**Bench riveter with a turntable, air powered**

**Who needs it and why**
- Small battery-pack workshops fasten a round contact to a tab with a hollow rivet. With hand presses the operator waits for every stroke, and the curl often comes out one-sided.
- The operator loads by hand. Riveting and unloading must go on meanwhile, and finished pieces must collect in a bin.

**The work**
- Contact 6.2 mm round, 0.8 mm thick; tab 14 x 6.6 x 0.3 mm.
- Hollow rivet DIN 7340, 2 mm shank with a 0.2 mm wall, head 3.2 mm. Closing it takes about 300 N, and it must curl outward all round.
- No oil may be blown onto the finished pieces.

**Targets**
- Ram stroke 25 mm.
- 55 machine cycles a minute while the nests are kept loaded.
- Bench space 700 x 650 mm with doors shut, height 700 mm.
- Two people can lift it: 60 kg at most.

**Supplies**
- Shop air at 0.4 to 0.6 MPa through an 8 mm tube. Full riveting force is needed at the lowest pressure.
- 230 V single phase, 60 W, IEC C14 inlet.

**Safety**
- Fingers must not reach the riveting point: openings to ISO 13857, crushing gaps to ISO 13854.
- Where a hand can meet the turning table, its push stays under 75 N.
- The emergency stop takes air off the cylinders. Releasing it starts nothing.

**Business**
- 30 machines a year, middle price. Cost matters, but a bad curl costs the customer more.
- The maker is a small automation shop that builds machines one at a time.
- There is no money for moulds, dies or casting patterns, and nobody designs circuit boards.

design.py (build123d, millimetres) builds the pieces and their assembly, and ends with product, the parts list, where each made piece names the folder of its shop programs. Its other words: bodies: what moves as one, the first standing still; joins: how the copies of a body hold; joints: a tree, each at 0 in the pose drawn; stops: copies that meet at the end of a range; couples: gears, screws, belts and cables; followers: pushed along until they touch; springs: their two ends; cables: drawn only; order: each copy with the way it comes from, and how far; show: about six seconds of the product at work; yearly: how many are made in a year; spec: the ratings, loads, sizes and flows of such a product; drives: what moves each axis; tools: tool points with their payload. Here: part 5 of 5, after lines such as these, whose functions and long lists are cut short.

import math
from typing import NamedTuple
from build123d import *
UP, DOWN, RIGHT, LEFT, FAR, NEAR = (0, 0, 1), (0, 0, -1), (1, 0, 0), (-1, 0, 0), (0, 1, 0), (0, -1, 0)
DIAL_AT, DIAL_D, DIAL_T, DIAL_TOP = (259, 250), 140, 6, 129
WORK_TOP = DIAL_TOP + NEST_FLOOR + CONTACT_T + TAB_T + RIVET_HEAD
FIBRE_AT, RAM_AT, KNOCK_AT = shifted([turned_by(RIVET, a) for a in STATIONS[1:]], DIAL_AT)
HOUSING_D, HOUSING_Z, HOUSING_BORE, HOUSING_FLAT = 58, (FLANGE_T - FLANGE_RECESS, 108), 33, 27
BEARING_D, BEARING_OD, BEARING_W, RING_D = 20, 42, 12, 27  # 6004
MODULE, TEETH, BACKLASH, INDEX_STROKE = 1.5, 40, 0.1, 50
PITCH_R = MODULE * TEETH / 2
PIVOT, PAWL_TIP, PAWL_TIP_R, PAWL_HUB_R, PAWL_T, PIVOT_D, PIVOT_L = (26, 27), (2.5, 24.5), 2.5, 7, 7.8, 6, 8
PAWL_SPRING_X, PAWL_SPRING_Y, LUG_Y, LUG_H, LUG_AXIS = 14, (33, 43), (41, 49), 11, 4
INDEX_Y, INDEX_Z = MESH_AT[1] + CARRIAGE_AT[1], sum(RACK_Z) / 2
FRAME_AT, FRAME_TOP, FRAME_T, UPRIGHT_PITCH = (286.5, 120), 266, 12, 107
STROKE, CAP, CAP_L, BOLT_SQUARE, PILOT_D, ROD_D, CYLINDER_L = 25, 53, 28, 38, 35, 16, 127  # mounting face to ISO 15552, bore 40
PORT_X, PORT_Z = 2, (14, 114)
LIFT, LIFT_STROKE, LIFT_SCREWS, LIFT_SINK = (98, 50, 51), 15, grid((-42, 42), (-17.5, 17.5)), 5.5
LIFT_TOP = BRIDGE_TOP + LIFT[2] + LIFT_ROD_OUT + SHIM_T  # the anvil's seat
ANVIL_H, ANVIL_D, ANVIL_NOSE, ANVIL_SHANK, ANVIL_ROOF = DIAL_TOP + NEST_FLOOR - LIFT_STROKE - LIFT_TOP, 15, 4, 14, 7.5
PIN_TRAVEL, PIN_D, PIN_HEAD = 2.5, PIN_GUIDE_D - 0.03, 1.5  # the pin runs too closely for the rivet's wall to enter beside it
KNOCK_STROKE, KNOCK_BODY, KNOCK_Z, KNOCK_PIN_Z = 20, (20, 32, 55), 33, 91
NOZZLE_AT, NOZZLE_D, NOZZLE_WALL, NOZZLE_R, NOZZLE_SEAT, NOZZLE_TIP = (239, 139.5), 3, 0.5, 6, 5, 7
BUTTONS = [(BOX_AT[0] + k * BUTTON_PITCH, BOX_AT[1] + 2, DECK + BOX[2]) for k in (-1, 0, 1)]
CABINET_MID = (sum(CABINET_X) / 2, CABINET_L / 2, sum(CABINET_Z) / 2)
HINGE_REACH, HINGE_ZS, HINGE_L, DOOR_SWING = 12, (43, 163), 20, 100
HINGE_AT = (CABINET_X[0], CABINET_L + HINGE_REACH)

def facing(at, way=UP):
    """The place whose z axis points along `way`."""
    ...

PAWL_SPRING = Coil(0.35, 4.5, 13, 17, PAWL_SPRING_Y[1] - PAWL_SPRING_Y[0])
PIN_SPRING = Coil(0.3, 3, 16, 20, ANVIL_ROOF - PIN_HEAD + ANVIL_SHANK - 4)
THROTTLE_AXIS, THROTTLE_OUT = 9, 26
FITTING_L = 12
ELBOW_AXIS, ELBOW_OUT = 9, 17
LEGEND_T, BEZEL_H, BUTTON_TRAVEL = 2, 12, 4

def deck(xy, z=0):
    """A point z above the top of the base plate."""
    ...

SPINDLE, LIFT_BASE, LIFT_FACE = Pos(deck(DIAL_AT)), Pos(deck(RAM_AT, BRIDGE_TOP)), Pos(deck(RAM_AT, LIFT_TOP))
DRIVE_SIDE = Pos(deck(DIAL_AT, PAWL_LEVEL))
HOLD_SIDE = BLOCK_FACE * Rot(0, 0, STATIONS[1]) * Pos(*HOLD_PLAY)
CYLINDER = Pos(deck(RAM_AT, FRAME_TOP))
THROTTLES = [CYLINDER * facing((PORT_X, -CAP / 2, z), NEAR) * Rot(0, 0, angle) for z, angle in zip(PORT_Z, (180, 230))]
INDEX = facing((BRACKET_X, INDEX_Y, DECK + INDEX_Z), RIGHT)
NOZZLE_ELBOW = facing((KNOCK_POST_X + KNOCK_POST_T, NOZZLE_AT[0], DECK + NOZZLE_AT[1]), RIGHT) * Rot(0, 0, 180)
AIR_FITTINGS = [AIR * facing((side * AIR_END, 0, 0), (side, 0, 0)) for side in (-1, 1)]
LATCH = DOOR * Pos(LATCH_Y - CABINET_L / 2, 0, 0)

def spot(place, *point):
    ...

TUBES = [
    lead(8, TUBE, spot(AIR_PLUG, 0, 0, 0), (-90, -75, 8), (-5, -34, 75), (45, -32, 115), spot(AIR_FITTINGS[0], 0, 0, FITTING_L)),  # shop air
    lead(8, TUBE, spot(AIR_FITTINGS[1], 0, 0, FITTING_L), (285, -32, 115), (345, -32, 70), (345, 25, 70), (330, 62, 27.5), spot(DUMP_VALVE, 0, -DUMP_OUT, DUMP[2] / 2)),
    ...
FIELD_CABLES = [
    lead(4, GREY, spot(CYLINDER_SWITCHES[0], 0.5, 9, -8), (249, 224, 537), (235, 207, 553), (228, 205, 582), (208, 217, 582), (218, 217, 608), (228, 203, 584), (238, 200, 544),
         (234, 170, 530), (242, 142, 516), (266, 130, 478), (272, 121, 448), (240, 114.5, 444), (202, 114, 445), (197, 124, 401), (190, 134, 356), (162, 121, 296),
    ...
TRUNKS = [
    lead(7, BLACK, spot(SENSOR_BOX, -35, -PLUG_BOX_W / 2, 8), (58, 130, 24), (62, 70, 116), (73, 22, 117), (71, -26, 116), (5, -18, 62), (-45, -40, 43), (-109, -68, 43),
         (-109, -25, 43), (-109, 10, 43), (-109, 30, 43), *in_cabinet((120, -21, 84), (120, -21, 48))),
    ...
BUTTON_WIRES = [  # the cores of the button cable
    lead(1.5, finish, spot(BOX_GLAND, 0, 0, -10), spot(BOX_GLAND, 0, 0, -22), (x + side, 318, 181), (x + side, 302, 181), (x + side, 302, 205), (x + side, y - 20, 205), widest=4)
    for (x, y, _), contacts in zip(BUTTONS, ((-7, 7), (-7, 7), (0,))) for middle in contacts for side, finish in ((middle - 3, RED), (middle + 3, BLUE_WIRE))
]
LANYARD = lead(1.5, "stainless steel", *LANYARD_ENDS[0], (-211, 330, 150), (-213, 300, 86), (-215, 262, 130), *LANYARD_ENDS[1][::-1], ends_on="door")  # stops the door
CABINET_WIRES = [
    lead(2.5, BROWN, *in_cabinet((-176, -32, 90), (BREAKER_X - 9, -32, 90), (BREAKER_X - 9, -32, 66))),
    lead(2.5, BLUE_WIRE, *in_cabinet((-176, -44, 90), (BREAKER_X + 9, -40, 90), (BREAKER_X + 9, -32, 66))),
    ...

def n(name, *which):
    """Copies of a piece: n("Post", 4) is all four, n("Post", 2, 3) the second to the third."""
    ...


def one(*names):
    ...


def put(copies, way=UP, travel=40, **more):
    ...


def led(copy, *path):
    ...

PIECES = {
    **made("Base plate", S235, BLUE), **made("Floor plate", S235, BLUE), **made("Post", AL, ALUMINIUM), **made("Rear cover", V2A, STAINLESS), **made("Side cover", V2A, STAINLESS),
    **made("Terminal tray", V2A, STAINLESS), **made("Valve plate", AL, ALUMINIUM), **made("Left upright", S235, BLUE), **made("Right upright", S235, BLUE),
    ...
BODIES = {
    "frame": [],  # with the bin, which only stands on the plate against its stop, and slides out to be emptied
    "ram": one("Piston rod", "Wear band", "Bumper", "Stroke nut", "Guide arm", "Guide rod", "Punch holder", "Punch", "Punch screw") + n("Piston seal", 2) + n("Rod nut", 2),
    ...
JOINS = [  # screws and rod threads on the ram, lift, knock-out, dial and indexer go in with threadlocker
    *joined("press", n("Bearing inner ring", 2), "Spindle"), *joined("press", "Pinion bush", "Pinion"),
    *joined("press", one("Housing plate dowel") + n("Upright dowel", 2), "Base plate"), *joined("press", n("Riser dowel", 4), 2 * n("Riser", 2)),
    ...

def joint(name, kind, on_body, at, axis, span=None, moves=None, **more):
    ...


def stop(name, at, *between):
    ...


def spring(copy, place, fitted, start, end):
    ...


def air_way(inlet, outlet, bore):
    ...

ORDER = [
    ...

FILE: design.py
    *({"put": n("Lead plug", *row), "path": [[0, 0, 16], [0, 100, 0]]} for row in ((11, 13), (14, 16), (1, 5), (6, 10))), put("Side cover-1", RIGHT), put("Side cover-2", FAR),
    put(n("Cover screw", 4), NEAR), put(n("Cover screw", 5, 8), RIGHT), put(n("Cover screw", 9, 12), FAR),
    put(n("Cabinet spacer", 4), LEFT), put("@cabinet", LEFT), put(n("Cabinet screw", 4), LEFT), put("@panel", LEFT, 200), put(n("Panel screw", 4), LEFT),
    led("@door", (0, 0, 24), (0, 7, 0), (-80, 0, 0)), put(n("Hinge clip", 2), LEFT, 20),  # the door is hung standing open, and then shut and latched
    put("Air plug"), {"put": n("Hose tie", 2) + n("Cable tie", 4) + n("Lead tie", 3), "in_place": "tied"},
    put(n("Workpiece", 2)), put("Loose tab"),
]

QUARTER, PAWL_LIFT = 90, 16
TAKE_UP = -PITCH_R * math.radians(QUARTER)  # here the drive pawl meets the next tooth, and pushes the dial through the rest of the stroke

product = {
    "name": "Pneumatic turntable riveter",
    "yearly": 30,
    "pieces": PIECES,
    "bodies": BODIES,
    "joins": JOINS,
    "joints": [
        joint("ram", "slide", "frame", deck(RAM_AT, FRAME_TOP), DOWN, (0, STROKE)),
        joint("lift", "slide", "frame", deck(RAM_AT, LIFT_TOP), UP, (0, LIFT_STROKE)),
        joint("knockout", "slide", "frame", deck(KNOCK_AT, KNOCK_PIN_Z), UP, (0, KNOCK_STROKE)),
        joint("index", "slide", "frame", spot(INDEX, 0, 0, 0), RIGHT, (-INDEX_STROKE, 0), moves="rack"),
        joint("pinion", "hinge", "frame", deck(DIAL_AT, INDEX_Z), UP),
        joint("dial", "hinge", "frame", deck(DIAL_AT, HOUSING_Z[1] - BEARING_W / 2), UP, after={"index": -INDEX_STROKE}, holds_by=one("Brake pad", "Bearing spacer")),
        joint("drive pawl", "hinge", "pinion", spot(DRIVE_SIDE, *PIVOT, -LUG_AXIS), DOWN, (0, PAWL_LIFT), after={"index": -INDEX_STROKE}),
        joint("holding pawl", "hinge", "frame", spot(HOLD_SIDE, *PIVOT, -LUG_AXIS), DOWN, (0, PAWL_LIFT)),
        joint("centring pin", "slide", "lift", spot(LIFT_FACE, 0, 0, ANVIL_ROOF), DOWN, (0, PIN_TRAVEL)),
        joint("stop", "slide", "frame", BUTTONS[0], DOWN, (0, BUTTON_TRAVEL), holds_by=one("Stop mushroom", "Stop bezel")),
        joint("start", "slide", "frame", BUTTONS[1], DOWN, (0, BUTTON_TRAVEL), holds_by=one("Start button", "Start bezel")),
        joint("mode", "hinge", "frame", BUTTONS[2], UP, (0, QUARTER), holds_by=one("Mode knob", "Mode bezel")),
        # The lanyard comes taut at the end of the door's swing, while the earth wire still has 70 mm of slack.
        joint("door", "hinge", "frame", (*HINGE_AT, CABINET_MID[2]), DOWN, (0, DOOR_SWING), after={"latch": QUARTER}, holds_by="hand"),
        joint("latch", "hinge", "door", spot(LATCH, 0, 0, 0), RIGHT, (0, QUARTER), holds_by=one("Latch plug", "Latch body")),
    ],
    "stops": [
        stop("ram", 0, "Piston rod", "Rear cap"), stop("ram", STROKE, "Bumper", "Rear cap"),
        stop("lift", 0, "Lift slide", "Lift cylinder"), stop("lift", LIFT_STROKE, "Lift slide", "Lift cylinder"),
        stop("knockout", 0, "Knockout rod", "Knockout cylinder"), stop("knockout", KNOCK_STROKE, "Knockout rod", "Knockout cylinder"),
        stop("index", 0, "Index rod", "Index cylinder"), stop("index", -INDEX_STROKE, "Index rod", "Index cylinder"),
        stop("centring pin", 0, "Centring pin", "Anvil"), stop("door", 0, "Cabinet door", "Cabinet shell"),
        stop("stop", 0, "Stop mushroom", "Stop bezel"), stop("stop", BUTTON_TRAVEL, "Stop mushroom", "Stop bezel"),
        stop("start", 0, "Start button", "Start bezel"), stop("start", BUTTON_TRAVEL, "Start button", "Start bezel"),
    ],
    "couples": [{"follows": "pinion", "drive": "index", "ratio": math.degrees(1 / PITCH_R), "between": one("Pinion", "Rack")}],
    "followers": [
        {"joint": "drive pawl", "between": one("Pawl-1", "Ratchet"), "toward": -1},
        {"joint": "holding pawl", "between": one("Pawl-2", "Ratchet"), "toward": -1},
        {"joint": "centring pin", "between": one("Centring pin", "Punch"), "toward": -1},
    ],
    "springs": [
        *(spring(f"Pawl spring-{k}", side * facing((PAWL_SPRING_X, PAWL_SPRING_Y[0], -LUG_AXIS), FAR), PAWL_SPRING.fitted, pawl_body, seat)
          for k, side, pawl_body, seat in ((1, DRIVE_SIDE, "drive pawl", "pinion"), (2, HOLD_SIDE, "holding pawl", "frame"))),
        spring("Pin spring-1", LIFT_FACE * Pos(0, 0, 4 - ANVIL_SHANK), PIN_SPRING.fitted, "lift", "centring pin"),
    ],
    "drives": [  # rated: 80% of the theoretical force at 0.5 MPa; peak: the same at 0.6 MPa. Curling the rivet takes about 300 N, and the lift outpushes the ram.
        {"joint": "ram", "by": one("Barrel", "Piston rod"), "rated": 420, "peak": 505, "speed": 300},
        {"joint": "lift", "by": one("Lift cylinder", "Lift slide"), "rated": 785, "peak": 940, "speed": 200},
        {"joint": "index", "by": one("Index cylinder", "Index rod"), "rated": 50, "peak": 63, "speed": 200},  # its forward air is held at 0.2 MPa: 80% and all of its force
        {"joint": "knockout", "by": one("Knockout cylinder", "Knockout rod"), "rated": 80, "peak": 96, "speed": 200},
    ],
    "tools": [{"on": "Punch-1", "at": deck(RAM_AT, WORK_TOP + STROKE), "payload_kg": 0.01}],
    # Rails. 230 V, 0.4 A: fused inlet - two-pole breaker - 24 V supply. The cabinet's 13 W leave through its walls, 6 K above the room.
    #   Earth: inlet - earth terminals, where each conductor has its own clamp - supply; stud in the cabinet; stud in the door; second trunk, coil box and screw in the floor plate.
    #   24 V, 2.5 A from the supply: PLC 0.2 A, safety relay 0.1 A, sensors 0.1 A.
    #   24 V switched, 0.7 A: through the safety relay to the common of all six coils. Either stop contact opens the relay; the valves spring to their home ports, and the dump valve vents them.
    # Releasing the stop starts nothing. The relay's signal contact has made the PLC clear its step and its outputs, and the relay stays open until the yellow button
    #   is pressed and let go (its first contact, monitored). Only a new press after that (its second contact) brings the axes home and starts the cycle.
    # Outputs, 0.5 A each, by the second trunk and the coil box: ram, lift, index and knock-out valves, jet valve, dump valve (0.13 A at most).
    # Inputs, 13 of 16. By the sensor box and the first trunk: ram up and down, lift up and down, index forward and back, knock-out down, ratchet switch, fibre amplifier, hand sensor.
    #   In the cabinet: the relay's signal contact. By the button cable, with the two stop pairs and the reset pair: start and mode.
    # No axis has an encoder or a holding brake; vented, the ram may sink with its own 9 N.
    # Interlocks: the dial waits for hand gone, ram up, lift down, knock-out down and index back. The lift waits for a notch to have passed the ratchet switch and for "index forward",
    #   which the pawl stop allows only with the pawl in its notch. Ram and knock-out wait for "lift up", which the lock bush allows only at a station.
    # Air, 0.5 MPa, 90 l/min. Oiled: plug - filter, regulator, lubricator - dump valve - manifold - throttles - cylinders. Dry: regulator - jet valve - throttle - nozzle.
    "cables": TUBES + FIELD_CABLES + TRUNKS + BUTTON_WIRES + CABINET_WIRES + [LANYARD],
    "order": ORDER,
    "show": [
        {"move": {"lift": LIFT_STROKE}, "seconds": 0.4},
        {"move": {"ram": STROKE, "knockout": KNOCK_STROKE}, "seconds": 0.5},
        {"move": {"ram": 0, "knockout": 0, "index": -INDEX_STROKE}, "seconds": 0.6},
        {"move": {"lift": 0}, "seconds": 0.4},
        {"move": {"index": TAKE_UP}, "seconds": 0.1},
        {"move": {"index": 0, "dial": QUARTER}, "seconds": 0.8},
        {"move": {"lift": LIFT_STROKE}, "seconds": 0.4},
        {"move": {"ram": STROKE}, "seconds": 0.5},
        {"move": {"ram": 0, "index": -INDEX_STROKE}, "seconds": 0.6},
        {"move": {"lift": 0}, "seconds": 0.4},
        {"move": {"index": TAKE_UP}, "seconds": 0.1},
        {"move": {"index": 0, "dial": 2 * QUARTER}, "seconds": 0.8},
    ],
    "spec": {
        "grams": 51000,
        "volts": 230, "watts": 60,
        "flows": [
            air_way(spot(AIR_FITTINGS[0], 0, 0, FITTING_L), spot(AIR_FITTINGS[1], 0, 0, FITTING_L), 6),
            air_way(spot(THROTTLES[1], THROTTLE_OUT, 0, THROTTLE_AXIS), spot(CYLINDER, 0, -ROD_D / 2 - 2, PORT_Z[1]), 3),
            air_way(spot(THROTTLES[0], THROTTLE_OUT, 0, THROTTLE_AXIS), spot(CYLINDER, 0, -ROD_D / 2 - 2, PORT_Z[0]), 3),
            air_way(spot(NOZZLE_ELBOW, ELBOW_OUT - 1, 0, ELBOW_AXIS), deck((KNOCK_AT[0], NOZZLE_AT[0] + NOZZLE_R + NOZZLE_TIP - 1), NOZZLE_AT[1]), 1.5),
        ],
        "loads": [{"on": "Punch-1", "newtons": 630, "way": UP}, {"on": "Anvil-1", "newtons": 630, "way": DOWN}],
    },
}
